**Four-axis palletizing robot arm**

**Who and why**
- Packing plants stack bags and cartons by hand. Integrators want a mid-size arm they can order from our catalogue and bolt down in a day.

**What it must do**
- Payload 60 kg, gripper included; reach 2,100 mm from the turning axis.
- At 1,500 mm from the axis, the tool face works from 200 to 1,200 mm above the floor.
- Half a turn each way, so that pallets can stand anywhere round it.
- Speeds: turning 120°/s, arms 110°/s, tool 360°/s.
- Returns to a place within 0.5 mm.
- The load stays level at all times, also with the power off.

**Safety**
- As ISO 10218-1 asks, the turning and arm axes are caught at the end of travel from full speed with full load, even if the control fails.

**Fits to**
- Tool: ISO 9409-1-100-6-M8.
- Floor: four M20 anchors on a 460 mm square.
- Our control cabinet: two size 16B connectors, 400 V three-phase, 6 kW.
- At the tool: at least ten 24 V lines, and air at 6 bar.

**Limits**
- Parked height 1,900 mm, for plant doors.
- Mass 550 kg, without the cabinet.
- Dusty halls, IP54, two shifts a day.
- Gear grease is changed without dismantling the arm. The cells that keep the axis positions are changed from outside, with the wiring left alone.

**Business**
- 300 a year.
- The arm costs us at most €15,000 to build.
- We are a machine builder with a machining and assembly shop. Tooling for the whole arm may cost €80,000, and two fitters build each robot.

The designer's answer:

### What 60 kg at 2,100 mm asks

The payload weighs 60 × 9.81 = 589 N. The reach divides into 200 mm from the turning axis (J1) to the shoulder (J2), 900 mm of lower arm, 800 mm of forearm, and 207 mm from the wrist pivot to the tool axis (J4). That makes 2,107 mm, of which the elbow loses 6, as it stops 10° short of straight. Returning within 0.5 mm at 2,100 mm leaves 0.8 arc minute at J1, so every driven axis needs a reducer with almost no play.

### Four choices that set the layout

| Question | Chosen | Alternative | Why it loses |
|---|---|---|---|
| General form | jointed arm | column with a boom | its carriage takes 589 × 2.1 = 1,240 N m, and long slideways must be sealed against dust |
| Level load | two parallelograms | driven wrist tilt | a fifth servo, reducer and brake at the arm's end; the load tips if that brake is released |
| Forearm drive (J3) | at the elbow | at the shoulder, through a rod | saves 28 kg at the elbow (28 × 9.81 × 0.9 = 247 N m at J2), but needs another long rod with its pivots |
| Balancing | none | spring balancer | J2's servo holds the arm without it |

The cost aim decides the second and fourth rows: four drives, and no balancer.

### Links that never go flat

The levelling links carry the wrist's overhang, so J2 and J3 feel the payload as if it hung at the wrist pivot. A parallelogram stops levelling where its short side lines up with its arm. The rear short side therefore runs 315 mm back and 160 up, and the front one 290 forward and 160 up. The rear one would go flat with the lower arm 63° back, and the arm stops at 38°. The front one would go flat with the forearm 29° above level, and the controller stops it at 15°.

At 15° the upper link has a lever of only 80 mm. The payload's 122 N m, about 30 for the wrist's own weight and half a g on top make a pull of about 3 kN. The six passive pivots have pairs of taper roller bearings without play: 30205 in the rods, 30206 in the triangle's hub and the fork.

### What each drive holds and gives

With the arm stretched out, J2 holds 589 × 1.7 = 1,000 N m of payload and about 1,100 of arm (an estimate). J3 holds 589 × 0.8 = 470, about 700 with the forearm and wrist. J1 and J4 are vertical and only accelerate.

| Axis | Servo | Ratio | Rated, at 80 % efficiency | Peak | Speed |
|---|---|---|---|---|---|
| J1 | 4.5 kW | 113 | 1,950 N m | 4,900 N m | 140°/s |
| J2 | 4.5 kW | 141 | 2,425 N m | 6,000 N m | 125°/s |
| J3 | 2.5 kW | 121 | 1,160 N m | 2,300 N m | 145°/s |
| J4 | 0.75 kW | 61 | 117 N m | 300 N m | 420°/s |

J2 runs closest to its motor's limit: 125 / 6 × 141 = 2,940 rpm of 3,000. On J1 the payload's inertia is 60 × 2.1² = 265 kg m², so the peak torque would accelerate it at 18 rad/s²; arm and rotors roughly halve that.

All four reducers are bought two-stage cycloidal units. Their main bearings carry the links, so the castings need no large bearing seats of their own. J1's reducer is hollow, and its servo stands beside the axis and drives through a 30:100 gear pair.

### Iron below the shoulder, aluminium above

J2 has about 300 N m to spare. The same arm walls in iron would weigh 2.6 times as much and use that up, so every casting beyond the shoulder is aluminium. Base and turret don't load J2, and they hold the stops of J1 and J2. In a crash their stop seats see roughly 300 MPa (an estimate). That rules out grey iron, but ductile iron 500-7 yields at about 320, too close for an estimate: the seats must be worked out for the final stops, and thickened if need be.

Steel moulds for eight castings of this size would pass the €80,000 for tooling. Sand patterns suit 300 a year. They ask for draft, mostly 1.5° and 2.5° in pockets, and for 3 mm of stock on machined faces.

| Pieces | Material | Process |
|---|---|---|
| Base, turret | ductile iron | sand-cast, milled |
| Lower arm, forearm, triangle, two rods, wrist housing | aluminium A356 | sand-cast, milled |
| Pivot pins, stop pins | steel 42CrMo4 | turned |
| Pinions | steel 16MnCr5 | turned, toothed, case-hardened, ground |
| Tool flange, spacers, pin caps, cable sleeve | steel C45 | turned |
| Zero block | steel C45 | milled |
| Swinging stop | mild steel S235 | milled |
| Pressure plates | wear steel 450 HB | laser-cut |
| Bearing covers | aluminium 6061 | turned |
| Plates, covers, brackets | sheet steel DC01 | laser-cut, some bent |
| Zero pointer | mild steel S235 | laser-cut |
| Gaskets | EPDM, foam | laser-cut, die-cut |
| Battery board | FR4 | etched, fitted |

The lower arm is hollow with walls of about 12 mm, the forearm with 6 to 8 mm. Washers and hard plates keep the reducer screws' heads off the aluminium.

### Catching the arm without the control

A fixed stop on J1 would cost part of the full turn, because stop and peg both have width. So a peg under the turret pushes a swinging arm aside, and that arm lies against a lug just past 180° either way. J1's peak puts 4,900 / 0.218 = 22 kN on the peg, about 26 kN with the slanted flank. The swinging arm is of mild steel, so that it bends in a crash and is renewed.

J2's stops work about 180 mm from the axis. The drive's peak and the arm's weight press there with about 8,000 / 0.18 = 44 kN. The rods leave too little stroke for rubber, so these are honeycomb cartridges, 50 mm across, that crush at 25 MPa × 1,963 mm² = 49 kN. J3 has room for polyurethane. A switch in the fork opens the stop circuit with the forearm 18° above level, and a post meets a cartridge on the triangle at 19°.

### Eleven lines through a turning waist

Ten leads and an air tube pass J1 through a sleeve of 60 mm bore. They are free to twist over 800 mm, so half a turn twists them by 180 / 0.8 = 225° a metre. Seven go on in a 27 mm conduit, which hangs in a loop beside the elbow. At the wrist the leads cross close to the pivot and only bend.

### Building it, and keeping it running

1. The J1 reducer and sleeve go under the turret, and both onto the base.
2. J2's reducer and the servos follow, then the lower arm with its bump stops.
3. The forearm is hung on with its drive fitted, then the bench-built wrist.
4. Rear rod, upper link and triangle close the parallelograms.
5. Conduit, connector plate and battery cover come last.

Each gear room has plugs on the outside for filling and draining. The battery board comes out on its own cover after four screws. A 6 mm key or a pin sets the zero of J1 to J3.

### Check against the brief

- **Payload 60 kg:** met by estimate; J2 holds about 2,100 of 2,425 N m.
- **Reach 2,100 mm:** met, at 2,100.5 mm. J3 stops 80° up from square to the lower arm, so the arms can't both lie level, and with the tool axis 200 mm from the wrist pivot the tool would get to only 2,094. The wrist housing therefore sets it at 207. That leaves half a millimetre to spare. If J3's new stops cost travel, the first degree would take 1.4 mm and each further one a little more, and the wrist housing would have to grow by as much.
- **Working height:** met; from the floor to about 1,400 mm at 1,500 mm out.
- **Half a turn each way:** met; J1 travels 180° each way, and its stop acts just past that.
- **Speeds:** met as top speeds; 140, 125, 145 and 420°/s. With full load at full stretch, J2 lifts that fast only in short bursts, as it then passes its servo's 4.5 kW; even the 110°/s asked takes 2,100 × 1.92 / 0.8 = 5.0 kW. Whether a pallet cycle stays within the servo's rating has to be worked out.
- **0.5 mm:** to be tested.
- **Level with power off:** met; the links need no drive, and within the controller's limits stay at least 29 − 15 = 14° short of flat.
- **Caught from full speed:** missed. By estimate, and with the drives' torque off, the stops alone take 87 % of full speed at J1, 75 % forward and 66 % backward at J2, and 70 % at J3. Above that, controller limits and brakes must act first. Energy grows with the square of speed, so before release the arm needs crash-tested stops that take 1 / 0.87² = 1.3 times as much at J1, 1.8 forward and 2.3 backward at J2, and 2.0 at J3. Ahead of them the drives' torque must be cut without the control, as J2's push would leave only 49 − 44 = 5 kN to catch the arm. J2 and J3 may lose a few degrees of travel, J1 none of its half turn. The triangle's cartridge takes 235 J; whether that catches the forearm from full speed is still to be calculated, and the cartridge enlarged if it doesn't.
- **Tool, floor and cabinet faces:** met; six M8 on a 100 mm circle, four 22 mm holes on a 460 mm square, two size 16B connectors.
- **Tool lines:** met; twelve, and a 6 mm air tube with unions for 10 bar.
- **6 kW:** to be tested. J2 lifting at full speed takes about 2,100 × 2.18 / 0.8 = 5.7 kW at the shaft alone, and losses in servo and drive bring that to the limit or past it. So the axes can't all peak together for long, and the controller must cap their joint power.
- **Parked height:** met; 1,717 mm over the top conduit clamp.
- **Mass:** estimated at 485 kg, to be weighed.
- **IP54 and two shifts:** to be tested; the life of reducers and bearings must first be derived from the load cycle.
- **Grease and cells:** met for the cells. The grease plugs are reached from outside, but at J3 and J4 both open on the input side, so how much old grease comes out is to be tested.
- **€15,000, €80,000 of tooling, two fitters:** not costed. Four drives, no balancer, one servo type for J1 and J2, and sand patterns serve them. Quotes and a timed first build must settle all three before release.

One possible overload stays open, and one limit lacks its stop. J3's rated torque is 8 % over its reducer's 6,000-hour figure of 1,078 N m, though the elbow holds only about 700. Its drive must be set to keep the average below 1,078. The forearm's lower limit, 120° below level, rests on the controller alone. Before release it needs a fixed stop between forearm and triangle, which has still to be worked out. The changes needed before release aren't in the model yet: it still has the weaker stops, and lacks the separate torque cut and the forearm's lower stop.

design.py (build123d, millimetres) builds the pieces and their assembly, and ends with product, the parts list, where each made piece names the folder of its shop programs. Its other words: bodies: what moves as one, the first standing still; joins: how the copies of a body hold; joints: a tree, each at 0 in the pose drawn; stops: copies that meet at the end of a range; loops: pins that close a linkage; couples: gears, screws, belts and cables; followers: pushed along until they touch; cables: drawn only; order: each copy with the way it comes from, and how far; show: about six seconds of the product at work; stands: false if it is held, hung or bolted down; mounted: what a wall, door or bench holds; pushed: stays until it is moved on; carries: the load of its use; yearly: how many are made in a year; spec: the ratings, loads, sizes and flows of such a product; drives: what moves each axis; tools: tool points with their payload. Part 1 of 5:

FILE: design.py
"""Four-axis palletizing robot: 60 kg payload, 2100 mm reach, elbow drive, two levelling parallelograms."""
import math
from bisect import bisect
from functools import cache
from itertools import accumulate
from types import SimpleNamespace as Sizes

from build123d import *


# ---- Axes. The arm points to -x. Links are drawn in the side plane: x, height, and "out" (toward -y, the side of the rods).
SHOULDER = (-200, 540)
ARM_LENGTH, FOREARM_LENGTH = 900, 800
WRIST_REACH, FLANGE_DROP = 207, 175  # the elbow stops 10 degrees short of straight, and the tool still gets to 2100
REAR_SIDE, FRONT_SIDE = (315, 160), (-290, 160)  # short sides of the two parallelograms
ELBOW = (SHOULDER[0], SHOULDER[1] + ARM_LENGTH)
WRIST = (ELBOW[0] - FOREARM_LENGTH, ELBOW[1])
HORN_PIN = (SHOULDER[0] + REAR_SIDE[0], SHOULDER[1] + REAR_SIDE[1])
PAYLOAD = 60

# ---- Shop sizes
DRAFT, POCKET_DRAFT = 1.5, 2.5  # degrees
STOCK = 3  # on every cast face that is machined
LEAD = 1  # lead-in of seats
PLAY = 0.04  # a spigot's clearance in its H7 seat
PITCH = {3: 0.5, 4: 0.7, 5: 0.8, 6: 1, 8: 1.25, 10: 1.5, 12: 1.75, 16: 2}
TAP_DRILL = {3: 2.5, 4: 3.3, 5: 4.2, 6: 5, 8: 6.8, 10: 8.5, 12: 10.2, 16: 14}
CLEAR = {3: 3.4, 4: 4.5, 5: 5.5, 6: 6.6, 8: 9, 10: 11, 12: 13.5, 16: 17.5}
HEAD = {3: 5.5, 4: 7, 5: 8.5, 6: 10, 8: 13, 10: 16, 12: 18, 16: 24}  # ISO 4762
SPOT = {4: 8, 5: 10, 6: 11, 8: 15, 10: 18, 12: 20, 16: 26}  # spot faces and counterbores
KEY_FLATS = {3: 2.5, 4: 3, 5: 4, 6: 5, 8: 6, 10: 8, 12: 10, 16: 14}
DRILL_POINT = 140
PLUG_THREAD, PLUG_LENGTH, PLUG_SPOT = 10, 8, 18  # grease plugs, DIN 908 M10x1
PLUG_PITCH, PLUG_DRILL, PLUG_DEPTH = 1, 9, 13
COPPER_RING, COPPER_RING_OD = 1, {5: 9, 6: 10, 8: 12, 10: 14}  # DIN 7603, under grease plugs and the pinions' screws
SQUEEZED, GROOVE_WIDTH = 0.8, 1.4  # an O-ring's height and its groove's width, in cords
PORT_RING, TOWER_RING, CUP_RING, SLEEVE_RING = (10, 2), (90, 3), (56, 3), (68, 2.5)  # O-rings, bore and cord
PILOT_GROOVE = 4  # for the O-ring under an upright servo's pilot
PORT_POCKET = (PORT_RING[0] + 2 * PORT_RING[1], SQUEEZED * PORT_RING[1])  # diameter and depth, where a grease way crosses a screwed face
STOP_PIN, STOP_SCREW, STOP_THREAD, STOP_TAPPED, STOP_HEAD = 20, 16, 22, 26, (30, 14)  # shoulder screw ISO 7379: the shoulder is sunk in a bored seat, so that the thread takes no bending
SWING_PIN, SWING_SHOULDER = 60, 17
SWING_SUNK = SWING_PIN - SWING_SHOULDER
# A buffer's pin is tough (42CrMo4, 40 HRC). With 49 kN from J2's bump stop it bends with 860 MPa; at J3, 31 kN give 450.
BUFFER_D, BUFFER_LENGTH, BUFFER_BOSS = 32, 38, 20
BUFFER_PIN, BUFFER_SUNK = 25, 72
PRESS, PULLER, PIN_NOSE = 0.04, 10, 2  # a pressed pin's oversize, the thread that draws it out, and the chamfer of its free end
# Bump stops, each screwed into a cast lug by its stud: a core between a steel foot and a hardened plate
# Polyurethane, squeezed by 40 %, presses with 25 MPa and has taken 5 J a cm3. Where the links leave no such stroke, the core is of aluminium honeycomb, which crushes
# at an even stress (crushes, in MPa) and is renewed after a crash; the drive's peak and the arm's weight, 44 kN at J2 and 10 kN at the triangle, leave it whole.
BUMP_FOOT = 2
BUMPS = {"J2 front": Sizes(d=50, length=35, plate=6, stud=10, reach=10, crushes=25),  # 49 kN, 735 J in 15 mm
         "J2 rear": Sizes(d=50, length=20, plate=6, stud=10, reach=10, crushes=25),  # 270 J in 5.5 mm; leaning back, the arm has its load close to the axis
         "J3": Sizes(d=40, length=35, plate=5, stud=8, reach=10, crushes=None),  # 31 kN, 175 J in 11 mm
         "Levelling": Sizes(d=30, length=55, plate=4, stud=8, reach=10, crushes=15)}  # 10.6 kN, 235 J in 22 mm
HARD_WASHER = {10: (10.5, 20, 0, 2), 16: (17, 30, 0, 3)}  # ISO 7089, 300 HV
GAUGE_SLOT, GAUGE_DEPTH = 6, 4  # at an axis's zero, one 6 mm key slides into the facing slots of both links


def polar(r, degrees, about=(0, 0)):
    return about[0] + r * math.cos(math.radians(degrees)), about[1] + r * math.sin(math.radians(degrees))


def ring_of(r, count, first=0, about=(0, 0)):
    return [polar(r, first + 360 * k / count, about) for k in range(count)]


def in_threes(*holes):
    """Each (radius, angle) repeated in the three groups that lie between a reducer's cranks."""
    return [polar(r, group + a) for group in (60, 180, 300) for r, a in holes]


# ---- Two-stage cycloidal reducers. z runs from the case's mounting face toward the output
J1 = Sizes(od=347, flange=90, barrel=292, neck=292, rear=12, front=90, out=250, face=98, hollow=72, case_screw=12, case_holes=ring_of(160, 8),
           out_holes={16: in_threes((98, -18), (98, 0), (98, 18))}, dowel=12, dowel_at=polar(108, 24), port=(0, 112), case_dowel=10, case_dowel_at=polar(160, 22.5), jacks=[],
           pins=44, pin=10, throw=2, ball=14, cam=42, module=2, sun=48, planet=36, width=14, cord=3, turn=0)
J2 = Sizes(od=325, flange=25, barrel=284, neck=274, rear=22, front=93, out=245, face=103, hollow=0, case_screw=12, case_holes=ring_of(152, 16),
           out_holes={16: in_threes((85, -10.5), (85, 10.5)), 10: in_threes(*[(110, a) for a in (-32.5, -19.5, -6.5, 6.5, 19.5, 32.5)])},
           dowel=12, dowel_at=polar(86, 335), port=polar(86, 217), case_dowel=10, case_dowel_at=polar(152, 236), jacks=ring_of(152, 2, 11),
           pins=40, pin=10, throw=2, ball=11, cam=46, module=1.5, sun=18, planet=63, width=15, cord=3, turn=30)
J3 = Sizes(od=244, flange=22, barrel=208, neck=204, rear=20, front=69, out=182, face=78, hollow=0, case_screw=10, case_holes=ring_of(113, 12),
           out_holes={12: in_threes((75, -16), (75, 0), (75, 16), (54, 0))}, dowel=10, dowel_at=polar(78, 336), port=None, case_dowel=8, case_dowel_at=polar(113, 165), jacks=[],
           pins=40, pin=7, throw=1.4, ball=9, cam=34, module=1.25, sun=18, planet=54, width=12, cord=2.5, turn=-30)
J4 = Sizes(od=145, flange=20, barrel=124, neck=120, rear=10, front=43, out=105, face=49, hollow=0, case_screw=6, case_holes=ring_of(66.5, 16, 11.25),
           out_holes={10: in_threes((22, -30), (22, 30))}, dowel=6, dowel_at=polar(38, 60), port=None, case_dowel=0, jacks=[],
           pins=40, pin=4.5, throw=0.9, ball=7, cam=20, module=1.25, sun=18, planet=27, width=8, cord=2, turn=0)
CASE_HOLE = {6: 6.6, 10: 10.5, 12: 13}  # in a case's flange, for its screws
JACK_THREAD = 10  # in a case's flange, to press it off its seat
J1_MODULE, J1_PINION, J1_WHEEL = 2, 30, 100  # the offset stage before the hollow reducer
J1_MOTOR_TURN = 53
J1_MOTOR_AT = polar(J1_MODULE * (J1_PINION + J1_WHEEL) / 2, J1_MOTOR_TURN)
CENTRE_BEARING, SLEEVE_SEAL = (80, 100, 10), (70, 90, 10)  # 6816-2RS, greased for life, and the lip seal round the cable sleeve

# ---- AC servos with brake and absolute encoder. z = 0 is the flange's face, the shaft points to +z; the power socket and the signal socket have different threads
BIG = Sizes(frame=180, flange=20, body=185, finned=240, cap=90, length=300, pilot=114.3, screw=12, circle=200, shaft=35, stub=50, key=(10, 8, 36), end=8,
            rotor=96, bearing=(35, 72, 17), sleeve=50, seal=(50, 72, 8), socket=28, signal=25, fins=48)
MID = Sizes(frame=130, flange=14, body=140, finned=182, cap=76, length=230, pilot=110, screw=8, circle=145, shaft=22, stub=45, key=(6, 6, 28), end=6,
            rotor=66, bearing=(25, 52, 15), sleeve=35, seal=(35, 52, 7), socket=28, signal=25, fins=36)
SMALL = Sizes(frame=80, flange=8, body=78, finned=108, cap=56, length=135, pilot=70, screw=5, circle=90, shaft=19, stub=30, key=(6, 6, 16), end=5,
              rotor=40, bearing=(20, 42, 12), sleeve=30, seal=(30, 47, 7), socket=15, signal=12, fins=0)
MOTOR_PILOT, PILOT_DEPTH, SEAL_SHOULDER, DOWEL_DEPTH = 3, 4, 16, 14
# A dowel beside a spigot is a diamond pin with its lands across the radius: the spigot centres, and the pin sets only the angle
DOWELS = {"Large carrier dowel": (J1.dowel, 24, 13), "J3 carrier dowel": (J3.dowel, 24, 11), "J4 carrier dowel": (J4.dowel, 14, 7),
          "J1 case dowel": (J1.case_dowel, 28, 13), "J2 case dowel": (J2.case_dowel, 28, 13), "J3 case dowel": (J3.case_dowel, 28, 13)}  # diameter, length and pressed shank
DOWEL_PRESS, DOWEL_LAND, DOWEL_FLANK = 0.02, 1.5, 30  # the shank's oversize (p6), the width of a land, and the flanks' angle

# ---- Passive pivots: tapered roller bearings 30205 in the rods, 30206 in the triangle's hub and the fork
ROD_BEARING = Sizes(bore=25, od=52, width=16.25, cone=15, cup=13, roller=6.3, rollers=16, apex=-83, seal=(35, 52, 7))
HUB_BEARING = Sizes(bore=30, od=62, width=17.25, cone=16, cup=14, roller=7.5, rollers=16, apex=-101, seal=(40, 62, 7))
CLIP, CLIP_GROOVE, CLIP_RISE, HUB_SPACER = 2, 2.15, 3, 11  # DIN 472 circlips
ROD_SEAT, HUB_SEAT = ROD_BEARING.od - 0.04, HUB_BEARING.od - 0.04  # P7: the cups are pressed into aluminium
CONDUIT, SADDLE_SPAN = 27, 54
BUNDLE, CLAMP_SPAN, WRIST_BUNDLE, WRIST_CLAMP_SPAN = 21, 48, 16, 40  # clamps for bundles of leads
LINER, LINER_GRIP = 1, 0.7  # a clamp's rubber liner: its thickness round what it holds


def motor_holes(motor, about=(0, 0)):
    return ring_of(motor.circle / 2, 4, 45, about)


def moved(points, by):
    return [(x + by[0], y + by[1]) for x, y in points]


def turned_by(points, degrees, about=(0, 0)):
    return [polar(math.hypot(x, y), math.degrees(math.atan2(y, x)) + degrees, about) for x, y in points]


# ---- Frames and features that many pieces share
SIDE = Location(Plane.XZ)
MIN, MAX = (Align.CENTER, Align.CENTER, Align.MIN), (Align.CENTER, Align.CENTER, Align.MAX)


def top(z):
    return Plane((0, 0, z), (1, 0, 0), (0, 0, 1))


def under(z):
    return Plane((0, 0, z), (1, 0, 0), (0, 0, -1))


def near(out):
    return Plane((0, -out, 0), (1, 0, 0), (0, -1, 0))


def far(out):
    return Plane((0, -out, 0), (1, 0, 0), (0, 1, 0))


def rear(x):
    return Plane((x, 0, 0), (0, 1, 0), (1, 0, 0))


def flipped(points):
    """The same places, on a face that looks the other way."""
    return [(x, -y) for x, y in points]


def outline(*corners):
    """A flat face through corners (x, y) or (x, y, radius)."""
    with BuildSketch() as flat:
        Polygon(*[c[:2] for c in corners], align=None)
        for x, y, *radius in corners:
            if any(radius):
                fillet(flat.vertices().sort_by_distance((x, y, 0))[0], radius[0])
    return flat.face()


def disc(r, at=(0, 0)):
    return Face(Wire.make_circle(r, Plane((*at, 0))))


def egg(a, r_a, b, r_b):
    """Two circles on the x axis and the tangents between them."""
    lean = math.degrees(math.acos((r_a - r_b) / (b[0] - a[0])))
    ends = [polar(r, side * lean, at) for at, r, side in ((a, r_a, 1), (b, r_b, 1), (b, r_b, -1), (a, r_a, -1))]
    way = math.copysign(1, b[0] - a[0])
    return Face(Wire([Edge.make_line(ends[0], ends[1]), Edge.make_three_point_arc(ends[1], (b[0] + way * r_b, 0), ends[2]),
                      Edge.make_line(ends[2], ends[3]), Edge.make_three_point_arc(ends[3], (a[0] - way * r_a, 0), ends[0])]))


def panel(x0, x1, y0, y1, r):
    return outline((x0, y0, r), (x1, y0, r), (x1, y1, r), (x0, y1, r))


def grown(face, by):
    return Face(face.outer_wire().offset_2d(by))


def double_arrow(at, length, width, turn=0):
    """The sunk field that marks an axis's direction."""
    x, y = length / 2, width / 2
    return Pos(*at) * Rot(0, 0, turn) * outline((-x, 0, 2), (y - x, -y, 2), (x - y, -y, 2), (x, 0, 2), (x - y, y, 2), (y - x, y, 2))


def tapered(face, start, end, draft, edge=0):
    """The face drawn from z = start to end, narrowing by the draft, with a round edge at the end."""
    side = Solid.extrude_taper(face if face.normal_at().Z > 0 else -face, (0, 0, abs(end - start)), draft)
    if side.center().Z < 0:
        side = side.mirror(Plane.XY)
    if edge:
        side = side.fillet(edge, side.faces().sort_by(Axis.Z)[-1].edges())
    return Pos(0, 0, start) * (side if end > start else side.mirror(Plane.XY))


def slab(face, low, high, parting, edge=0, draft=DRAFT):
    """A cast form from z = low to high: the face is its widest outline, at the parting; its free ends have round edges."""
    sides = [tapered(face, parting, end, draft, edge) for end in (low, high) if end != parting]
    return sides[0].fuse(sides[1]) if sides[1:] else sides[0]


def footed(face, floor, high, foot, edge):
    """A cast post that blends into the level face it stands on."""
    post = tapered(face, floor - 1, high, DRAFT, edge).fuse(Solid.extrude(Pos(0, 0, floor) * grown(face, foot + 2), (0, 0, -2)))
    return post.fillet(foot, post.faces().filter_by_position(Axis.Z, floor - 0.01, floor + 0.01).filter_by(Plane.XY)[0].inner_wires()[0].edges())


def pocket(face, floor, mouth, corner=4):
    """The room of a cast pocket, with draft and a round root."""
    return tapered(face, mouth, floor, POCKET_DRAFT, corner)


def opening(face, low, high, parting):
    """The room of a cast window, narrowest at the parting."""
    return tapered(face, low, parting, POCKET_DRAFT).fuse(tapered(face, high, parting, POCKET_DRAFT))


def lathed(*corners):
    """The solid of a half section (r, z) or (r, z, radius) about Z."""
    return Solid.revolve(Plane.XZ * outline(*corners), 360, Axis.Z)


def ring(bore, od, z0, z1):
    return lathed((bore / 2, z0), (od / 2, z0), (od / 2, z1), (bore / 2, z1))


def cut(plane, points, tool):
    """Takes the tool out of the piece in hand at each point of the plane."""
    add([Location(plane) * Pos(*point) * tool for point in points], mode=Mode.SUBTRACT)


def faced(plane, points, d, height=STOCK + 3):
    cut(plane, points, Solid.make_cylinder(d / 2, height))


def seat(plane, points, d, depth, lead=LEAD):
    """A bored seat with a flat floor and a lead-in."""
    cut(plane, points, lathed((0, 0), (d / 2 + lead, 0), (d / 2, -lead), (d / 2, -depth), (0, -depth)) if lead else Solid.make_cylinder(d / 2, depth, under(0)))


def point_of(d):
    return d / 2 / math.tan(math.radians(DRILL_POINT / 2))


def drilled(plane, points, d, depth):
    cut(plane, points, lathed((0, 0), (d / 2, 0), (d / 2, -depth), (0, -depth - point_of(d))))


def thread_depth(size):
    return 2 * size


def drill_depth(size, depth):
    return depth + 3 * PITCH[size]


def reamed(plane, points, d, depth):
    """Drilled 0.2 under and 1 deeper, then reamed H7."""
    cut(plane, points, lathed((0, 0), (d / 2, 0), (d / 2, -depth), (d / 2 - 0.1, -depth), (d / 2 - 0.1, -depth - 1), (0, -depth - 1 - point_of(d - 0.2))))


def tapped(plane, points, size, depth=None, core=None, core_depth=None):
    depth = depth or thread_depth(size)
    core, deep = core or TAP_DRILL[size], core_depth or drill_depth(size, depth)
    cut(plane, points, lathed((0, 0), (size / 2, 0), (size / 2, -depth), (core / 2, -depth), (core / 2, -deep), (0, -deep - point_of(core))))


def grease_port(plane, points, depth):
    """A spot face, the plug's thread and the way to the gear room."""
    faced(plane, points, PLUG_SPOT, 12)
    tapped(plane, points, PLUG_THREAD, PLUG_DEPTH, PLUG_DRILL, depth)


def stop_seat(plane, points, sunk):
    """The seat of a stop's shoulder screw, and its thread"""
    seat(plane, points, STOP_PIN, sunk, LEAD / 2)
    tapped(plane.offset(-sunk), points, STOP_SCREW, STOP_TAPPED)


def lug_face(at, out, turn):
    """The face of a lug on which a bump stop stands; it looks that way in the side plane."""
    return Plane((*at, out), (*polar(1, turn + 90), 0), (*polar(1, turn), 0))


LUG_LANE = (20, 2)  # milled free before a lug's face: so wide, and so far past the bump stop on each side


def lug_faced(plane, bump):
    """From the lug's free end to just past the bump stop."""
    wide, past = LUG_LANE
    lane = Pos(0, wide / 2) * egg((-bump.d / 2 - past, 0), wide / 2, (bump.d / 2 + past, 0), wide / 2)
    cut(plane, [(0, 0)], Solid.extrude(near(-bump.d / 2 - 1) * lane, (0, -1.5 * bump.d, 0)))


def pilot_groove_depth(cord):
    return MOTOR_PILOT + SQUEEZED * cord


def pilot_groove(plane, at, o_ring):
    cut(plane, [at], ring(sum(o_ring) - PILOT_GROOVE, sum(o_ring) + PILOT_GROOVE, -pilot_groove_depth(o_ring[1]), 0))


def gauge_slot(plane, a, b):
    """A slot for the zeroing key, from a to b"""
    turn = math.degrees(math.atan2(b[1] - a[1], b[0] - a[0]))
    cut(plane, [a], Rot(0, 0, turn) * Solid.make_box(math.dist(a, b), GAUGE_SLOT, 2 * GAUGE_DEPTH, Plane((0, -GAUGE_SLOT / 2, -GAUGE_DEPTH))))


def section(x, y0, y1, z0, z1, n, mid, slope):
    y, half, edges = (y0 + y1) / 2, (y1 - y0) / 2, []
    for high, power in zip((z1 - mid, z0 - mid), n):
        lean = min(slope * abs(high), 0.6 * half)
        turns = [k * math.pi / 400 for k in range(401)]
        rise = [abs(math.sin(t)) ** (2 / power) if 0 < k < 400 else 0 for k, t in enumerate(turns)]
        fine = [Vector(x, y + (half - lean * r) * math.copysign(abs(math.cos(t)) ** (2 / power), math.cos(t)), mid + high * r) for t, r in zip(turns, rise)]
        run = [0, *accumulate((b - a).length for a, b in zip(fine, fine[1:]))]
        spots = [(bisect(run, s := run[-1] * k / 12) - 1, s) for k in range(1, 12)]
        points = [fine[0], *(fine[i] + (fine[i + 1] - fine[i]) * ((s - run[i]) / (run[i + 1] - run[i])) for i, s in spots), fine[-1]]
        ways = [Vector(0, -lean, way * high).normalized() * (run[-1] / 12) for way in (1, -1)]
        edges.append(Edge.make_spline(points, ways, parameters=list(range(13)), scale=False))
    return Wire(edges)


def sculpted(rows, mid, count=24):
    """A smooth solid along X through rows (x, half width, z0, z1, n above, n below), widest at z = mid."""
    rates = [[(v - u) / (b[0] - a[0]) for u, v in zip(a, b)] for a, b in zip(rows, rows[1:])]
    slopes = [rates[0], *([2 * p * q / (p + q) if p * q > 0 else 0 for p, q in zip(a, b)] for a, b in zip(rates, rates[1:])), rates[-1]]
    wires = []
    for i in range(count):
        x = rows[0][0] + (rows[-1][0] - rows[0][0]) * i / (count - 1)
        k = min(bisect([r[0] for r in rows], x), len(rows) - 1) - 1
        h = rows[k + 1][0] - rows[k][0]
        t = (x - rows[k][0]) / h
        _, half, z0, z1, *n = [(1 + 2 * t) * (1 - t) ** 2 * a + t * (1 - t) ** 2 * h * p + t * t * (3 - 2 * t) * b + t * t * (t - 1) * h * q for a, b, p, q in zip(rows[k], rows[k + 1], slopes[k], slopes[k + 1])]
        wires.append(section(x, -half, half, z0, z1, n, mid, math.tan(math.radians(DRAFT))))
    return Solid.make_loft(wires)


# ---- Base
FOOT_HALF, FOOT_ROUND, FOOT_PAD, FRONT_EDGE = 280, 45, 150, -240
PLATE_UNDER, PLATE_TOP = 8, 28
ANCHORS, ANCHOR_HOLE, ANCHOR_SPOT = [(x, y) for x in (-230, 230) for y in (-230, 230)], 22, 46  # for M20 anchors
FLOOR_DOWELS, FLOOR_DOWEL = [(175, -252), (175, 252)], 12
TOOLING_HOLES, TOOLING_HOLE = [(x, y) for x in (-100, 100) for y in (-252, 252)], 10.2
FLOOR_COVER_SCREWS = [p for turn in range(0, 360, 90) for p in turned_by([(224, -60), (224, 60)], turn)]
J1_MOUNT = 258  # the reducer's case meets the turret here
BASE_SEAT = J1_MOUNT - J1.face
BASE_TOP, BASE_NECK, DECK_UNDER, DECK_HOLE = BASE_SEAT + 6, 148, 126, 104
BOX_END, BOX_HALF, BOX_TOP, BOX_WALL, BOX_ROOF = 394, 125, 200, 10, 20
BOX_MOUTH = (-100, 100, 32, 172)  # y and z of the opening behind the connector plate
BOX_SCREWS = [(y, z) for y in (-112, 112) for z in (21, 104, 187)] + [(y, z) for y in (-37, 37) for z in (21, 187)]
# J1's swinging stop lies flat against a lug at 23 degrees; the peg would slip past its tip at 46.
SWING_AT, SWING_SEAT, SWING_RANGE, SWING_HUB, SWING_TIP, SWING_REACH = (304, 0), 213, 23, 22, 13, 98
SWING_LUG_TOP, SWING_LUG_BACK, SWING_LUG_FOOT, SWING_PLINTH = 241, [(320, 42), (312, 92), (268, 92)], 8, (276, 316, -52, 52)
SWING_SPOT = 56
LUG_FACE, LUG_ENDS, LUG_FACE_RUN = SWING_HUB, (44, 10), (-5, 65)  # from the pivot, across and along the flank
LUG_TURN = 90 + math.degrees(math.asin((SWING_HUB - SWING_TIP) / SWING_REACH)) - SWING_RANGE
ZERO_PIN_AT, ZERO_PIN = (230, -28), 10  # at J1's zero a pin drops through the turret's table into the box's roof
BASE_CLAMPS, BASE_CLAMP_SEAT = [(105, -36), (105, 36)], 112  # under the deck
BASE_CLAMP_SCREWS = [(x, y + side * CLAMP_SPAN / 2) for x, y in BASE_CLAMPS for side in (-1, 1)]
SWING_BOSS_UNDER, SWING_BEAM, SWING_BEAM_UNDER = 128, (252, 332), 162  # a beam under the roof ties both lugs and the pivot to the side walls
EARTH_AT, EARTH_SEAT, EARTH_SCREW, EARTH_BOSS = (-82, 48), BOX_END - 24, 6, 9  # a bare face inside the box
BASE_PORT_Z, BASE_PORT_OUT, BASE_PORT_R, BASE_PORT_SPOT = 141, 160, J1.port[1], 22


def box_form():
    """The connector box, before its ends are cut."""
    half, end = BOX_HALF + 3, BOX_END + 40
    return slab(outline((150, -66, 10), (278, -half, 30), (end, -half, 8), (end, half, 8), (278, half, 30), (150, 66, 10)), PLATE_UNDER, BOX_TOP, PLATE_UNDER, 4, 1)


def by_lug(side, points):
    """Places (across, along) the flank of the swinging stop, as it lies against that side's lug."""
    return turned_by([(across, side * along) for across, along in points], side * LUG_TURN, SWING_AT)


@cache
def base_outside():
    with BuildPart() as base:
        plate = outline((-FOOT_HALF, -FOOT_HALF, FOOT_ROUND), (FOOT_HALF, -FOOT_HALF, FOOT_ROUND), (FOOT_HALF, FOOT_HALF, FOOT_ROUND), (-FOOT_HALF, FOOT_HALF, FOOT_ROUND),
                        (-FOOT_HALF, 195, 30), (FRONT_EDGE, 120, 120), (FRONT_EDGE, -120, 120), (-FOOT_HALF, -195, 30))
        add(slab(plate, PLATE_UNDER, PLATE_TOP, PLATE_UNDER, 4))
        corner = panel(FOOT_PAD, FOOT_HALF + 20, FOOT_PAD, FOOT_HALF + 20, 20)
        for turn in range(0, 360, 90):  # a pad under each foot
            add(slab((plate & Rot(0, 0, turn) * corner).face(), -STOCK, PLATE_UNDER, PLATE_UNDER))
        add(lathed((0, 20), (232, 20), (232, PLATE_TOP - 1), (223, PLATE_TOP + 1, 6), (221, 54, 8), (188, 88, 70), (175, 148, 10), (BASE_NECK + 1, 151, 3),
                   (BASE_NECK, BASE_TOP + STOCK), (0, BASE_TOP + STOCK)))  # the bell
        slope = lathed((0, 20), (380, 20), (380, 24), (296, 52, 300), (170, 108), (0, 108))
        toe = slab(outline((120, -100, 10), (366, -34, 32), (366, 34, 32), (120, 100, 10)), 22, 112, 22, draft=8) & slope
        scoop = pocket(panel(280, 420, -29, 29, 28), PLATE_TOP + 2, 110, 2)
        for turn in (135, 225):  # the two front feet are braced
            add(Rot(0, 0, turn) * (toe - scoop))
        add(box_form() & SIDE * Solid.extrude(Pos(0, 0, -200) * outline((100, 0), (BOX_END + STOCK, 0), (BOX_END + STOCK, 220), (208, 220), (176, 140), (100, 140)), (0, 0, 400)))
        add(footed(outline((150, -64, 6), (262, -118, 6), (262, 118, 6), (150, 64, 6)), PLATE_TOP, PLATE_TOP + 20, 10, 2))  # the box blends into the plate
        add(slab(disc(24, SWING_AT), BOX_TOP - 2, SWING_SEAT + STOCK, BOX_TOP - 2, 2))
        add(slab(panel(*SWING_PLINTH, 5), BOX_TOP - 2, SWING_SEAT - 3, BOX_TOP - 2, 2))  # a plinth ties the lugs to the pivot's boss
        for side in (-1, 1):
            lug = outline(*[(*p, 5) for p in by_lug(side, [(LUG_FACE - STOCK, along) for along in LUG_ENDS])], *[(x, side * y, 8) for x, y in SWING_LUG_BACK])
            add(footed(lug, BOX_TOP, SWING_LUG_TOP, SWING_LUG_FOOT, 2))
    return base.part


@cache
def base_room():
    """Under the bell, and from there through the box"""
    y0, y1, z0, z1 = BOX_MOUTH
    with BuildPart() as room:
        add(lathed((0, -10), (208, -10), (206, 48, 10), (174, 82, 80), (165, DECK_UNDER, 12), (DECK_HOLE / 2 - STOCK, DECK_UNDER), (DECK_HOLE / 2 - STOCK, 180), (0, 180)))
        add(slab(outline((215, -80, 10), (282, -BOX_HALF + BOX_WALL - 2, 20), (BOX_END - 16, -BOX_HALF + BOX_WALL - 2, 8), (BOX_END - 16, BOX_HALF - BOX_WALL + 2, 8), (282, BOX_HALF - BOX_WALL + 2, 20), (215, 80, 10)),
                 PLATE_UNDER + BOX_WALL, BOX_TOP - BOX_ROOF, PLATE_UNDER + BOX_WALL, 5, 1))
        extrude(rear(140) * panel(-58, 58, 24, 116, 20), 100, dir=(1, 0, 0))
        extrude(rear(BOX_END - 30) * panel(y0, y1, z0, z1, 12), 50, dir=(1, 0, 0))
        add(tapered(panel(*SWING_BEAM, -BOX_HALF - 10, BOX_HALF + 10, 8), BOX_TOP - BOX_ROOF + 1, SWING_BEAM_UNDER, POCKET_DRAFT, 4), mode=Mode.SUBTRACT)
        add(tapered(disc(22, SWING_AT), SWING_BEAM_UNDER + 1, SWING_BOSS_UNDER, POCKET_DRAFT, 4), mode=Mode.SUBTRACT)
        add([tapered(disc(11, at), PLATE_UNDER + 2, PLATE_TOP + 2, POCKET_DRAFT, 3) for at in FLOOR_COVER_SCREWS[:2]], mode=Mode.SUBTRACT)  # these two threads stay blind
        add([tapered(Pos(*at) * panel(-10, 10, -32, 32, 8), DECK_UNDER + 1, BASE_CLAMP_SEAT, POCKET_DRAFT) for at in BASE_CLAMPS], mode=Mode.SUBTRACT)
        y, z = EARTH_AT
        extrude(rear(EARTH_SEAT + STOCK) * outline((y - EARTH_BOSS, 0), (y + EARTH_BOSS, 0), (y + EARTH_BOSS, z + EARTH_BOSS, 8), (y - EARTH_BOSS, z + EARTH_BOSS, 8)), 24, dir=(-1, 0, 0), mode=Mode.SUBTRACT)
    return room.part


@cache
def base_casting():
    return base_outside() - base_room()


def make_base():
    with BuildPart() as base:
        add(base_casting())
        faced(under(0), [(0, 0)], 900)
        faced(top(BASE_TOP), [(0, 0)], 2 * BASE_NECK + 10)
        seat(top(BASE_TOP), [(0, 0)], J1.out, BASE_TOP - BASE_SEAT)
        seat(top(BASE_SEAT), [(0, 0)], DECK_HOLE, BASE_SEAT - DECK_UNDER + 2)
        screws = flipped(J1.out_holes[16])
        drilled(top(BASE_SEAT), screws, CLEAR[16], 40)
        faced(under(DECK_UNDER + 2), flipped(screws), SPOT[16])
        reamed(top(BASE_SEAT), flipped([J1.dowel_at]), J1.dowel, DOWEL_DEPTH)
        drilled(top(PLATE_TOP + 5), ANCHORS, ANCHOR_HOLE, 40)
        faced(top(PLATE_TOP - 1), ANCHORS, ANCHOR_SPOT, 10)
        reamed(under(0), FLOOR_DOWELS, FLOOR_DOWEL, DOWEL_DEPTH)
        drilled(top(PLATE_TOP), TOOLING_HOLES, TOOLING_HOLE, PLATE_TOP)
        tapped(under(PLATE_UNDER), FLOOR_COVER_SCREWS, 5, 12)
        faced(top(SWING_SEAT), [SWING_AT], SWING_SPOT, SWING_LUG_TOP)
        stop_seat(top(SWING_SEAT), [SWING_AT], SWING_SUNK)
        for side in (-1, 1):
            lane = outline(*by_lug(side, [(LUG_FACE - 20, LUG_FACE_RUN[0]), (LUG_FACE, LUG_FACE_RUN[0]), (LUG_FACE, LUG_FACE_RUN[1]), (LUG_FACE - 20, LUG_FACE_RUN[1])]))
            extrude(Pos(0, 0, SWING_SEAT) * lane, SWING_LUG_TOP, dir=(0, 0, 1), mode=Mode.SUBTRACT)
        reamed(top(BOX_TOP), [ZERO_PIN_AT], ZERO_PIN, ZERO_PIN + 2)
        tapped(under(BASE_CLAMP_SEAT), flipped(BASE_CLAMP_SCREWS), 5)
        faced(rear(BOX_END), [(0, BOX_TOP / 2)], 400)
        tapped(rear(BOX_END), BOX_SCREWS, 5)
        faced(rear(EARTH_SEAT), [EARTH_AT], 2 * EARTH_BOSS + 6)
        tapped(rear(EARTH_SEAT), [EARTH_AT], EARTH_SCREW)
        faced(near(BASE_PORT_OUT), [(0, BASE_PORT_Z)], BASE_PORT_SPOT, 40)
        grease_port(near(BASE_PORT_OUT), [(0, BASE_PORT_Z)], BASE_PORT_OUT - BASE_PORT_R + 4)
        drilled(top(BASE_SEAT), [(0, -BASE_PORT_R)], 6, BASE_SEAT - BASE_PORT_Z)
        seat(top(BASE_SEAT), [(0, -BASE_PORT_R)], *PORT_POCKET, 0)
    return base.part


# ---- Turret
TABLE_R, TABLE_UNDER, TABLE_TOP, DECK_TOP = 250, 300, 318, 332
LUG_X, LUG_OUT, LUG_HALF, LUG_Z = 105, 265, 22, (273, 339)
LUG_HOLES = [(x, z) for x in (-LUG_X, LUG_X) for z in (286, 326)]
PEG_AT, PEG_SEAT, PEG_D, PEG_SUNK, PEG_SCREW = (-218, 0), 260, 32, 48, 8  # the peg is sunk in a bored seat, so that its screw takes no bending
UPRIGHT_R, UPRIGHT_NEAR, UPRIGHT_FAR = 183, 60, -85
J2_MOUNT, J2_FLOOR, J2_MOTOR = 17, -28, -90
J1_MOTOR, TOWER_BORE, TOWER_FLOOR, TOWER_PIT, TOWER_THREAD, MOTOR_HUB = 390, 72, 295, 20, 32, 66
GEAR_FLOAT, SEAL_GAP = 0.5, 1  # the centre gear's bearings are free endwise by so much, and the seal stands clear of them
CENTRE_TOP = 328  # of the upper bearing
GEAR_ROOM = [(J1.barrel, 290), (214, 317), (CENTRE_BEARING[1], CENTRE_TOP + GEAR_FLOAT),
             (SLEEVE_SEAL[1], CENTRE_TOP + GEAR_FLOAT + SEAL_GAP + SLEEVE_SEAL[2])]  # diameter and ceiling: crank gears, centre gear, its bearing, the sleeve's seal
SLEEVE_HOLE, SLEEVE_ROOM, DECK_SEAT = 74, 344, 346
GROMMET_BORE, GROMMET_THICK = 54, 16  # the grommet roofs the sleeve, and grips the leads on the turret
GROMMET_TOP = SLEEVE_ROOM + GROMMET_THICK
GROMMET_BEAD, BEAD_WIDTH = 58, 4  # its bead sits in a groove of the bore
BEAD_FROM = (GROMMET_THICK - BEAD_WIDTH) / 2
EYE_R, EYE_IN, EYE_OUT, EYE_CAST = 34, 106, 143, 120  # a boss that holds a rod's pin
HORN_TIE = [(-31, 590), (-15, 555, 16), (30, 555, 10), (30, 490, 10), (0, 478, 8), (-19, 498, 7), (-40, 462)]  # a web from the horn's leg to the parting, blended into the upright's rim
J2_BUFFER_SEAT, J2_BUFFERS = 60, [polar(182, a, SHOULDER) for a in (196, 28)]  # the rear one, a bare pin
J2_PORTS, J2_PORT_OUT = [polar(108, a, SHOULDER) for a in (90, 270)], -60
J1_PORT, J1_PORT_SEAT = (98, -20), 331  # it opens in the ceiling over the centre gear, so that the grease rises above the first mesh
TURRET_SADDLE, TURRET_CLAMP, TURRET_CLAMP_SEAT = (70, -42), (196, 40), 330
TURRET_CLAMP_SCREWS = ring_of(CLAMP_SPAN / 2, 2, 0, TURRET_CLAMP)
TURRET_SADDLE_SCREWS = [(TURRET_SADDLE[0] + side * SADDLE_SPAN / 2, TURRET_SADDLE[1]) for side in (-1, 1)]
GAUGE_HOLES = [polar(176, a, SHOULDER) for a in (243, 249, 255)]  # for a dial gauge's holder
FOOT_ZERO = -7  # from the upright arm
J2_ZERO = [polar(r, 90 + FOOT_ZERO, SHOULDER) for r in (J2.od / 2 - 4, UPRIGHT_R + 5)]
LIFT_AT, LIFT_PAD, LIFT_SEAT, LIFT_THREAD, LIFT_DEPTH = (SHOULDER[0], 0), 32, 736, 12, 18  # pad and thread for an eyebolt that lifts the turret alone
TABLE_HOLES = [polar(230, side * a) for a in (15, 75, 105, 145) for side in (-1, 1)]  # tapped, for the user's brackets


def upright_outline(r, centre):
    with BuildSketch() as side_view:
        add(disc(r, centre))
        add(outline(polar(r - 3, 215, centre), (-215, 310), (-28, 310), (-28, centre[1]), centre))
        fillet(side_view.vertices().filter_by_position(Axis.Y, 300, 320), 8)
        fillet([v for v in side_view.vertices() if v.Y > 400], 40)
    return side_view.face()


def motor_bays(inner, outer, rib, at=(0, 0)):
    """The four bays between the ribs that carry a motor"""
    with BuildSketch() as bays:
        with Locations(at):
            Circle(outer)
            Circle(inner, mode=Mode.SUBTRACT)
            for turn in (45, -45):
                Rectangle(3 * outer, rib, rotation=turn, mode=Mode.SUBTRACT)
        fillet(bays.vertices(), 10)
    return bays.faces()


def level_plate(face, z0, z1):
    """A level plate of the turret, thinning toward both sides for draft."""
    return Solid.extrude(Pos(0, 0, z0 - 8) * face, (0, 0, z1 - z0 + 16)) & SIDE * slab(panel(-300, 300, z0 - 4, z1 + 4, 8), -TABLE_R - 2, TABLE_R + 2, 0, draft=1)


def gear_room():
    (wide, low), (narrow, high) = [(d / 2 - STOCK, z - STOCK) for d, z in GEAR_ROOM[:2]]
    return lathed((0, J1_MOUNT - 20), (wide, J1_MOUNT - 20), (wide, low, 4), (narrow, low), (narrow, high, 4), (0, high))


@cache
def turret_casting():
    x, z = SHOULDER
    with BuildPart() as turret:
        table = level_plate(disc(TABLE_R), TABLE_UNDER, TABLE_TOP)
        add(table & lathed((0, TABLE_UNDER - 6), (TABLE_R - 0.5, TABLE_UNDER - 6, 12), (TABLE_R - 0.5, TABLE_TOP + 6, 12), (0, TABLE_TOP + 6)))  # its rim is round
        add(level_plate(disc(J1.od / 2), J1_MOUNT - 1, TABLE_UNDER + 6))
        add(level_plate(disc(142), TABLE_UNDER + 8, DECK_TOP - 2))
        add(level_plate(disc(30, PEG_AT), PEG_SEAT + 1, TABLE_UNDER + 6))
        add(SIDE * slab(panel(PEG_AT[0], -160, PEG_SEAT + 2, TABLE_UNDER + 6, 4), -23, 23, 0, 3))  # the peg's boss runs into the ring
        for side in (-1, 1):  # lugs for the transport brackets, each the end of a rib
            for way in (-1, 1):
                rib = panel(side * LUG_X - LUG_HALF, side * LUG_X + LUG_HALF, *LUG_Z, 5.5)
                add(SIDE * tapered(rib, way * 115, way * (LUG_OUT + STOCK), 1))
                add(SIDE * tapered(panel(side * LUG_X - LUG_HALF - 3, side * LUG_X + LUG_HALF + 3, 312, LUG_Z[1] + 3, 6), 0, way * 122, 1))
        add(SIDE * tapered(upright_outline(UPRIGHT_R, SHOULDER), 0, UPRIGHT_NEAR, DRAFT, 4))
        add(SIDE * tapered(upright_outline(UPRIGHT_R - 4, (x - 3, z - 9)), 0, UPRIGHT_FAR, DRAFT, 4))
        add([SIDE * slab(disc(BUFFER_BOSS + 1, at), -22, J2_BUFFER_SEAT + STOCK, 0, 2) for at in J2_BUFFERS])
        add(SIDE * slab(panel(x - LIFT_PAD, x + LIFT_PAD, z + UPRIGHT_R - 25, LIFT_SEAT + STOCK, 2), -LIFT_PAD, LIFT_PAD, 0, draft=1))
        add(SIDE * pocket(disc(J2.od / 2 - STOCK, SHOULDER), J2_MOUNT + STOCK, 70, 3), mode=Mode.SUBTRACT)
        add(SIDE * pocket(disc(J2.barrel / 2 - STOCK, SHOULDER), J2_FLOOR, 30), mode=Mode.SUBTRACT)
        add(SIDE * pocket(outline((-178, 343, 9), (-68, 343, 10), (-68, 394, 16), (-178, 362, 10)), 6, 70), mode=Mode.SUBTRACT)
        add([SIDE * pocket(bay, J2_FLOOR - 14, UPRIGHT_FAR - 5) for bay in motor_bays(MOTOR_HUB + 4, 158, 34, SHOULDER)], mode=Mode.SUBTRACT)
        add(SIDE * pocket(outline((-252, 372, 9), (-226, 343, 10), (-42, 343, 12), (-42, 450, 9), (-130, 372, 150)), -6, UPRIGHT_FAR - 5), mode=Mode.SUBTRACT)
        add([SIDE * tapered(disc(r, at), UPRIGHT_FAR + 5, J2_MOTOR - STOCK, DRAFT) for r, at in [(MOTOR_HUB, SHOULDER)] + [(14, at) for at in motor_holes(BIG, SHOULDER)]])
        add(SIDE * pocket(disc(BIG.seal[1] / 2 - STOCK, SHOULDER), J2_MOTOR + BIG.stub - STOCK, J2_MOTOR - 5), mode=Mode.SUBTRACT)
        add([SIDE * tapered(disc(15, at), J2_FLOOR - 10, J2_PORT_OUT - STOCK, DRAFT, 2) for at in J2_PORTS])
        horn = outline((-14, 496, 8), (100, 382, 22), (88, 304, 6), (199, 304, 6), (193, 425, 90), (58, 533, 6), (80, 612, 110), (136, 678, 8), (98, 718, 8), (20, 612, 90), (2, 553, 6), (-14, 550, 6))
        leg = outline((-30, 514, 8), (101, 383, 22), (89, 306, 6), (198, 306, 6), (192, 424, 90), (32, 551, 10), (-30, 551, 8))
        add(SIDE * slab(horn, EYE_IN + 2, EYE_OUT - 2, EYE_CAST, 4))
        add(SIDE * tapered(leg, EYE_IN + 3, UPRIGHT_NEAR - 6, 1, 4))  # the horn's thick leg
        add(SIDE * tapered(outline(*HORN_TIE), 0, UPRIGHT_NEAR - 2, 1, 3))
        add(SIDE * pocket(outline((30, 478, 12), (116, 390, 30), (110, 345, 12), (181, 345, 12), (177, 418, 70), (58, 511, 12)), EYE_CAST, UPRIGHT_NEAR - 10), mode=Mode.SUBTRACT)
        add(SIDE * slab(disc(EYE_R, HORN_PIN), EYE_IN - STOCK, EYE_OUT + STOCK, EYE_CAST, 2))
        add(lathed((0, 320), (55, 320), (53, DECK_SEAT, 3), (46, DECK_SEAT), (44, GROMMET_TOP, 3), (0, GROMMET_TOP)))
        add(tapered(Pos(*TURRET_CLAMP) * outline((-34, -48, 8), (34, -48, 8), (32, 10, 8), (-32, 10, 8)), 316, TURRET_CLAMP_SEAT, DRAFT))  # the clamp's pad runs to the parting
        add([tapered(disc(11, at), 316, DECK_SEAT, DRAFT) for at in TURRET_SADDLE_SCREWS])
        add(Pos(*J1_MOTOR_AT) * lathed((0, 310), (56, 310), (56, J1_MOTOR - 26, 8), (MOTOR_HUB, J1_MOTOR - 26), (MOTOR_HUB, J1_MOTOR + STOCK), (0, J1_MOTOR + STOCK)))  # tower of the J1 motor
        add(Pos(*J1_MOTOR_AT) * tapered(panel(-87, 87, -87, 87, 16), J1_MOTOR - 3, J1_MOTOR - 27, DRAFT, 3))
        add([tapered(disc(12, at), J1_MOTOR - 5, J1_MOTOR + STOCK, DRAFT) for at in motor_holes(BIG, J1_MOTOR_AT)])
        add(pocket(disc(TOWER_BORE / 2 - STOCK, J1_MOTOR_AT), DECK_TOP - 4, J1_MOTOR + 5), mode=Mode.SUBTRACT)
        add(gear_room(), mode=Mode.SUBTRACT)
    return turret.part


def motor_seat(plane, motor, at):
    """Pilot, lip seal's seat, the pinion's way and the four threads of a servo."""
    seat(plane, [at], motor.pilot, PILOT_DEPTH)
    seat(plane.offset(-PILOT_DEPTH), [at], motor.seal[1], motor.stub - PILOT_DEPTH)
    seat(plane.offset(-motor.stub), [at], motor.sleeve + 4, SEAL_SHOULDER, 0)
    tapped(plane, motor_holes(motor, at), motor.screw)


def pin_eye(inner, outer, at, inner_stock=STOCK):
    """Both faces of a boss, and the bored hole of a rod's pin."""
    faced(outer, [at], 80)
    faced(inner, flipped([at]), 80, inner_stock + 3)
    seat(outer, [at], ROD_BEARING.bore, EYE_OUT - EYE_IN + 1)
    seat(inner, flipped([at]), ROD_BEARING.bore, 2 * LEAD)


def make_turret():
    with BuildPart() as turret:
        add(turret_casting())
        faced(under(J1_MOUNT), [(0, 0)], J1.od + 6, 12)
        for (d, ceiling), mouth in zip(GEAR_ROOM, [J1_MOUNT] + [z for _, z in GEAR_ROOM]):
            seat(under(mouth), [(0, 0)], d, ceiling - mouth)
        seat(under(GEAR_ROOM[-1][1]), [(0, 0)], SLEEVE_HOLE, SLEEVE_ROOM - GEAR_ROOM[-1][1], 0)
        seat(under(SLEEVE_ROOM), [(0, 0)], GROMMET_BORE, GROMMET_THICK + 1)
        faced(top(SLEEVE_ROOM + BEAD_FROM), [(0, 0)], GROMMET_BEAD, BEAD_WIDTH)
        tapped(under(J1_MOUNT), J1.case_holes, J1.case_screw)
        reamed(under(J1_MOUNT), [J1.case_dowel_at], J1.case_dowel, DOWEL_DEPTH)
        reamed(under(TABLE_UNDER - 5), flipped([ZERO_PIN_AT]), ZERO_PIN, 30)
        faced(under(PEG_SEAT), [PEG_AT], 70)
        seat(under(PEG_SEAT), [PEG_AT], PEG_D, PEG_SUNK)
        tapped(under(PEG_SEAT + PEG_SUNK), [PEG_AT], PEG_SCREW)
        faced(top(J1_MOTOR), [J1_MOTOR_AT], 2 * MOTOR_HUB + 4)
        faced(top(J1_MOTOR), motor_holes(BIG, J1_MOTOR_AT), 26)
        seat(top(J1_MOTOR), [J1_MOTOR_AT], BIG.pilot, PILOT_DEPTH)
        seat(top(J1_MOTOR - PILOT_DEPTH), [J1_MOTOR_AT], TOWER_BORE, J1_MOTOR - PILOT_DEPTH - TOWER_FLOOR, 0)
        pilot_groove(top(J1_MOTOR), J1_MOTOR_AT, TOWER_RING)
        seat(top(TOWER_FLOOR), [J1_MOTOR_AT], TOWER_PIT, TOWER_FLOOR - GEAR_ROOM[0][1] + 2, 0)  # room for the pinion's screw
        tapped(top(J1_MOTOR), motor_holes(BIG, J1_MOTOR_AT), BIG.screw, TOWER_THREAD)
        tapped(top(DECK_SEAT), TURRET_SADDLE_SCREWS, 5)
        tapped(top(TURRET_CLAMP_SEAT), TURRET_CLAMP_SCREWS, 5)
        faced(top(LIFT_SEAT), [LIFT_AT], 3 * LIFT_PAD)
        tapped(top(LIFT_SEAT), [LIFT_AT], LIFT_THREAD, LIFT_DEPTH)
        grease_port(top(J1_PORT_SEAT), [J1_PORT], J1_PORT_SEAT - GEAR_ROOM[1][1] + 3)
        drilled(top(TABLE_TOP + 5), TABLE_HOLES, 12, 30)
        faced(near(J2_MOUNT), [SHOULDER], J2.od + 2, 50)
        seat(near(J2_MOUNT), [SHOULDER], J2.barrel, J2.rear + 3)
        tapped(near(J2_MOUNT), moved(J2.case_holes, SHOULDER), J2.case_screw)
        reamed(near(J2_MOUNT), moved([J2.case_dowel_at], SHOULDER), J2.case_dowel, DOWEL_DEPTH)
        tapped(near(UPRIGHT_NEAR), GAUGE_HOLES, 6)
        gauge_slot(near(UPRIGHT_NEAR), *J2_ZERO)
        faced(near(J2_BUFFER_SEAT), J2_BUFFERS, 2 * BUFFER_BOSS + 4)
        seat(near(J2_BUFFER_SEAT), J2_BUFFERS, BUFFER_PIN, BUFFER_SUNK)
        pin_eye(far(EYE_IN), near(EYE_OUT), HORN_PIN)
        faced(far(J2_MOTOR), flipped([SHOULDER]), 240)
        motor_seat(far(J2_MOTOR), BIG, *flipped([SHOULDER]))
        grease_port(far(J2_PORT_OUT), flipped(J2_PORTS), J2_FLOOR - J2_PORT_OUT + 2)
        for plane, holes in ((near(LUG_OUT), LUG_HOLES), (far(-LUG_OUT), flipped(LUG_HOLES))):
            faced(plane, holes, 80)
            tapped(plane, holes, 12)
    return turret.part


# ---- Lower arm: x runs from the shoulder to the elbow, y toward the robot's front, z out
FOOT_R, HEAD_R, ARM_PARTING, ARM_IN = 133, 103, 164, 112
J2_OUT, J3_MOUNT = J2_MOUNT + J2.face, 40
J3_OUT = J3_MOUNT + J3.face
FOOT_FLOOR, HEAD_FLOOR, HEAD_RECESS, HEAD_RIM = 166, 172, 165, 181
ARM_WALL, ARM_TIP = 12, (ARM_LENGTH, 0)
RIM_RELIEF, RIM_RELIEF_TURN = (823, -50), 32  # the head's rear rim is cut lower, so that the triangle clears it over the bump stop's stroke
# Two lugs on the inner face carry the bump stops, which meet the buffers just past each limit
FOOT_LUG, FOOT_LUG_FRONT, FOOT_LUG_REAR = (152, 206), -2, -13.5  # its ends from the axis, y of its front face, and the angle of its rear face
HEAD_LUG, ARM_LUGS, HEAD_LUG_END, LUG_ROOT = (751, 795, -12, 18), 64, 76, 126
FOOT_BUMP, HEAD_BUMP = (179, 87), (773, 94)  # along the arm, and out

ARM_BUMPS = [(lug_face((FOOT_BUMP[0], FOOT_LUG_FRONT), FOOT_BUMP[1], 90), BUMPS["J2 front"]), (lug_face(polar(FOOT_BUMP[0], FOOT_LUG_REAR), FOOT_BUMP[1], FOOT_LUG_REAR - 90), BUMPS["J2 rear"]),
             *[(lug_face((HEAD_BUMP[0], y), HEAD_BUMP[1], turn), BUMPS["J3"]) for y, turn in zip(HEAD_LUG[2:], (-90, 90))]]
LUG_THREAD = 12
ARM_ROWS = [(0, 130, 122, 296, 4.5, 5), (70, 130, 118, 292, 3.8, 4.4), (130, 126, 115, 288, 3.3, 3.8), (200, 118, 114, 284, 3, 3.2), (345, 102, 114, 280, 2.7, 3), (530, 92, 114, 278, 2.6, 2.8),
            (740, 94, 115, 280, 2.9, 3.2), (820, 98, 117, 280, 3.6, 4.2), (ARM_LENGTH, 100, 120, 280, 4.5, 5)]  # x, half width, inner face, outer face, fullness outside and inside
FOOT_HOLES = {size: turned_by(holes, J2.turn - 90) for size, holes in J2.out_holes.items()}
# No head bears on aluminium: washers at the foot, and a plate under each group at the head, keep the pressure under 230 MPa.
FOOT_SEATS, FOOT_SPOTS, HEAD_SEAT, PRESSURE_PLATE = {16: 155, 10: 159}, {16: 32, 10: 22}, 157, 4
PLATE_KITE, PLATE_MARGIN = [(50, 0), (73, -23.5), (78, 0), (73, 23.5)], 9  # round a group of four screws
HEAD_GROUPS = [group + J3.turn - 90 for group in (60, 180, 300)]
HEAD_HOLES = turned_by(J3.out_holes[12], J3.turn - 90, ARM_TIP)
CARRIER_SCREWS = [(size, FOOT_HOLES[size], FOOT_SEATS[size]) for size in FOOT_HOLES] + [(12, HEAD_HOLES, HEAD_SEAT)]
FOOT_DOWEL, FOOT_PORT = turned_by([J2.dowel_at, J2.port], J2.turn - 90)
HEAD_DOWEL, = turned_by([J3.dowel_at], J3.turn - 90, ARM_TIP)
FOOT_PORT_SEAT = FOOT_FLOOR - 2
HATCH, HATCH_HOLE, HATCH_SCREWS = (100, 76), (70, 46), [(x, y) for x in (-42, 42) for y in (-30, 30)]  # covers of the core holes
ARM_HATCHES, ARM_HATCH_SEAT = [(290, 0), (590, 0)], ARM_IN
HUB_IN, STUB_SEAT, STUB_HEAD = 197, 150, 56
STUB_SCREWS, STUB_SCREW, STUB_THREAD = ring_of(22, 3), 6, 14  # they hold the stub's flange in its pocket
ARM_ZEROS = [(ARM_LUGS, *flipped([polar(r, FOOT_ZERO) for r in (FOOT_LUG[0] - 5, FOOT_LUG[1] + 10)])), (HEAD_LUG_END, (HEAD_LUG[0] - 5, 0), (HEAD_LUG[1] + 5, 0))]
SADDLE_SEAT, LOW_SADDLE_X, BRACKET_X, BRACKET_SPAN = 293, 183, 648, 40
ARM_PADS = [(LOW_SADDLE_X, 0), (BRACKET_X, 0)]
ARM_PAD_SCREWS = [(LOW_SADDLE_X, side * SADDLE_SPAN / 2) for side in (-1, 1)] + [(BRACKET_X, side * BRACKET_SPAN / 2) for side in (-1, 1)]


def hatch_pad(at):
    return Pos(*at) * panel(-HATCH[0] / 2 - 2, HATCH[0] / 2 + 2, -HATCH[1] / 2 - 2, HATCH[1] / 2 + 2, 10)


def hatch_hole(at):
    return Pos(*at) * panel(-HATCH_HOLE[0] / 2, HATCH_HOLE[0] / 2, -HATCH_HOLE[1] / 2, HATCH_HOLE[1] / 2, 15)


def hatch_screws(hatches):
    return [p for at in hatches for p in moved(HATCH_SCREWS, at)]


def kite(margin):
    return grown(outline(*PLATE_KITE), margin)


def arm_trim(lower=0):
    """What the two slanted ends take off the outer side."""
    side_view = outline((-150, 176), (0, 242, 500), (175, 304), (715, 304), (835, HEAD_RIM, 90), (1020, HEAD_RIM), (1020, 340), (-150, 340))
    return SIDE * Solid.extrude(Pos(0, -lower, -150) * side_view, (0, 0, 300))


@cache
def arm_outside():
    with BuildPart() as arm:
        add(sculpted(ARM_ROWS, ARM_PARTING))
        add(slab(disc(FOOT_R), ARM_IN - STOCK, 310, ARM_PARTING, draft=1) - Pos(0, 0, 242) * Rot(0, -20, 0) * Solid.make_box(400, 400, 200, Plane((-200, -200, 3))))
        add(slab(disc(HEAD_R, ARM_TIP), ARM_IN - STOCK, HEAD_RIM + 4, ARM_PARTING, draft=1))
        add(arm_trim(), mode=Mode.SUBTRACT)
        add(Pos(*RIM_RELIEF) * Rot(0, 0, -RIM_RELIEF_TURN) * SIDE * Solid.extrude(outline((-100, 298), (0, HUB_IN - 1, 20), (60, HUB_IN - 1), (60, 298)), (0, 0, 90)), mode=Mode.SUBTRACT)
        add(pocket(disc(FOOT_R - 7), FOOT_FLOOR, 310, 3), mode=Mode.SUBTRACT)
        with BuildSketch(mode=Mode.PRIVATE) as spokes:
            Circle(61)
            with PolarLocations(88, 3, 60):
                Rectangle(76, 12)
            fillet([v for v in spokes.vertices() if math.hypot(v.X, v.Y) < 70], 12)
            fillet([v for v in spokes.vertices() if math.hypot(v.X, v.Y) > 100], 4)
        add(tapered(spokes.face(), FOOT_FLOOR - 1, FOOT_FLOOR + 8, POCKET_DRAFT, 2.5) - pocket(disc(52), FOOT_FLOOR - 6, FOOT_FLOOR + 12, 0))
        add(tapered(disc(45), FOOT_FLOOR - 1, FOOT_FLOOR + 3, POCKET_DRAFT, 2))
        add(pocket(egg(ARM_TIP, HEAD_R - 7, (800, 0), 70), HEAD_FLOOR, 290, 3), mode=Mode.SUBTRACT)
        add([pocket(Pos(*ARM_TIP) * Rot(0, 0, turn) * kite(PLATE_MARGIN + 1 - STOCK), HEAD_RECESS, HEAD_FLOOR + 1, 2) for turn in HEAD_GROUPS], mode=Mode.SUBTRACT)
        add([pocket(panel(752, 798, *sorted((side * 5, side * 44)), 10), HEAD_RECESS, HEAD_FLOOR + 1) for side in (-1, 1)], mode=Mode.SUBTRACT)
        add(tapered(disc(37, ARM_TIP), HEAD_RECESS, HUB_IN - 1 + STOCK, DRAFT, 2))
        add([tapered(hatch_pad(at), 130, ARM_HATCH_SEAT - STOCK, DRAFT) for at in ARM_HATCHES])
        foot_lug = [(x, FOOT_LUG_FRONT + STOCK) for x in FOOT_LUG] + turned_by([(x, -STOCK) for x in FOOT_LUG[::-1]], FOOT_LUG_REAR)
        head_lug = panel(*HEAD_LUG[:2], HEAD_LUG[2] - STOCK, HEAD_LUG[3] + STOCK, 0)
        for face in (outline(*foot_lug), head_lug):
            lug = tapered(face, LUG_ROOT, ARM_LUGS, DRAFT)
            add(lug.fillet(3, lug.edges().filter_by_position(Axis.Z, 0, LUG_ROOT - 1)))
        add(tapered(panel(LOW_SADDLE_X - 11, LOW_SADDLE_X + 11, -38, 38, 9), 274, SADDLE_SEAT + STOCK, DRAFT, 2))
        add(tapered(panel(BRACKET_X - 12, BRACKET_X + 12, -30, 30, 9), 270, SADDLE_SEAT + STOCK, DRAFT, 2))
        for at, reducer, face, reliefs in (((0, 0), J2, J2_OUT, [(48, (0, 0))] + [(24, p) for p in ring_of(82, 3, 60)]), (ARM_TIP, J3, J3_OUT, [(STUB_HEAD / 2 - 2, ARM_TIP)] + [(17, p) for p in ring_of(57, 3, 0, ARM_TIP)])):
            add(pocket(disc(reducer.out / 2 - STOCK, at), face - STOCK, ARM_IN - 8, 3), mode=Mode.SUBTRACT)  # the carrier's seat, and reliefs behind it
            add([pocket(disc(r, p), STUB_SEAT - STOCK, face - 6) for r, p in reliefs], mode=Mode.SUBTRACT)
    return arm.part


@cache
def arm_room():
    """The cored inside, with its two holes"""
    with BuildPart() as room:
        add(sculpted([(x, half - ARM_WALL, z0 + ARM_WALL, z1 - ARM_WALL - 1, *n) for x, half, z0, z1, *n in ARM_ROWS], ARM_PARTING))
        add([Solid.make_cylinder(FOOT_R + 6, 400), Pos(*ARM_TIP) * Solid.make_cylinder(HEAD_R + 2, 400)], mode=Mode.SUBTRACT)
        add(Solid.extrude(Pos(0, 0, HEAD_RECESS - ARM_WALL) * panel(730 - ARM_WALL, 1000, -120, 120, 60), (0, 0, 200)), mode=Mode.SUBTRACT)
        add([Solid.extrude(Pos(0, 0, 90) * hatch_hole(at), (0, 0, 60)) for at in ARM_HATCHES])
    return room.part


@cache
def arm_casting():
    return arm_outside() - arm_room()
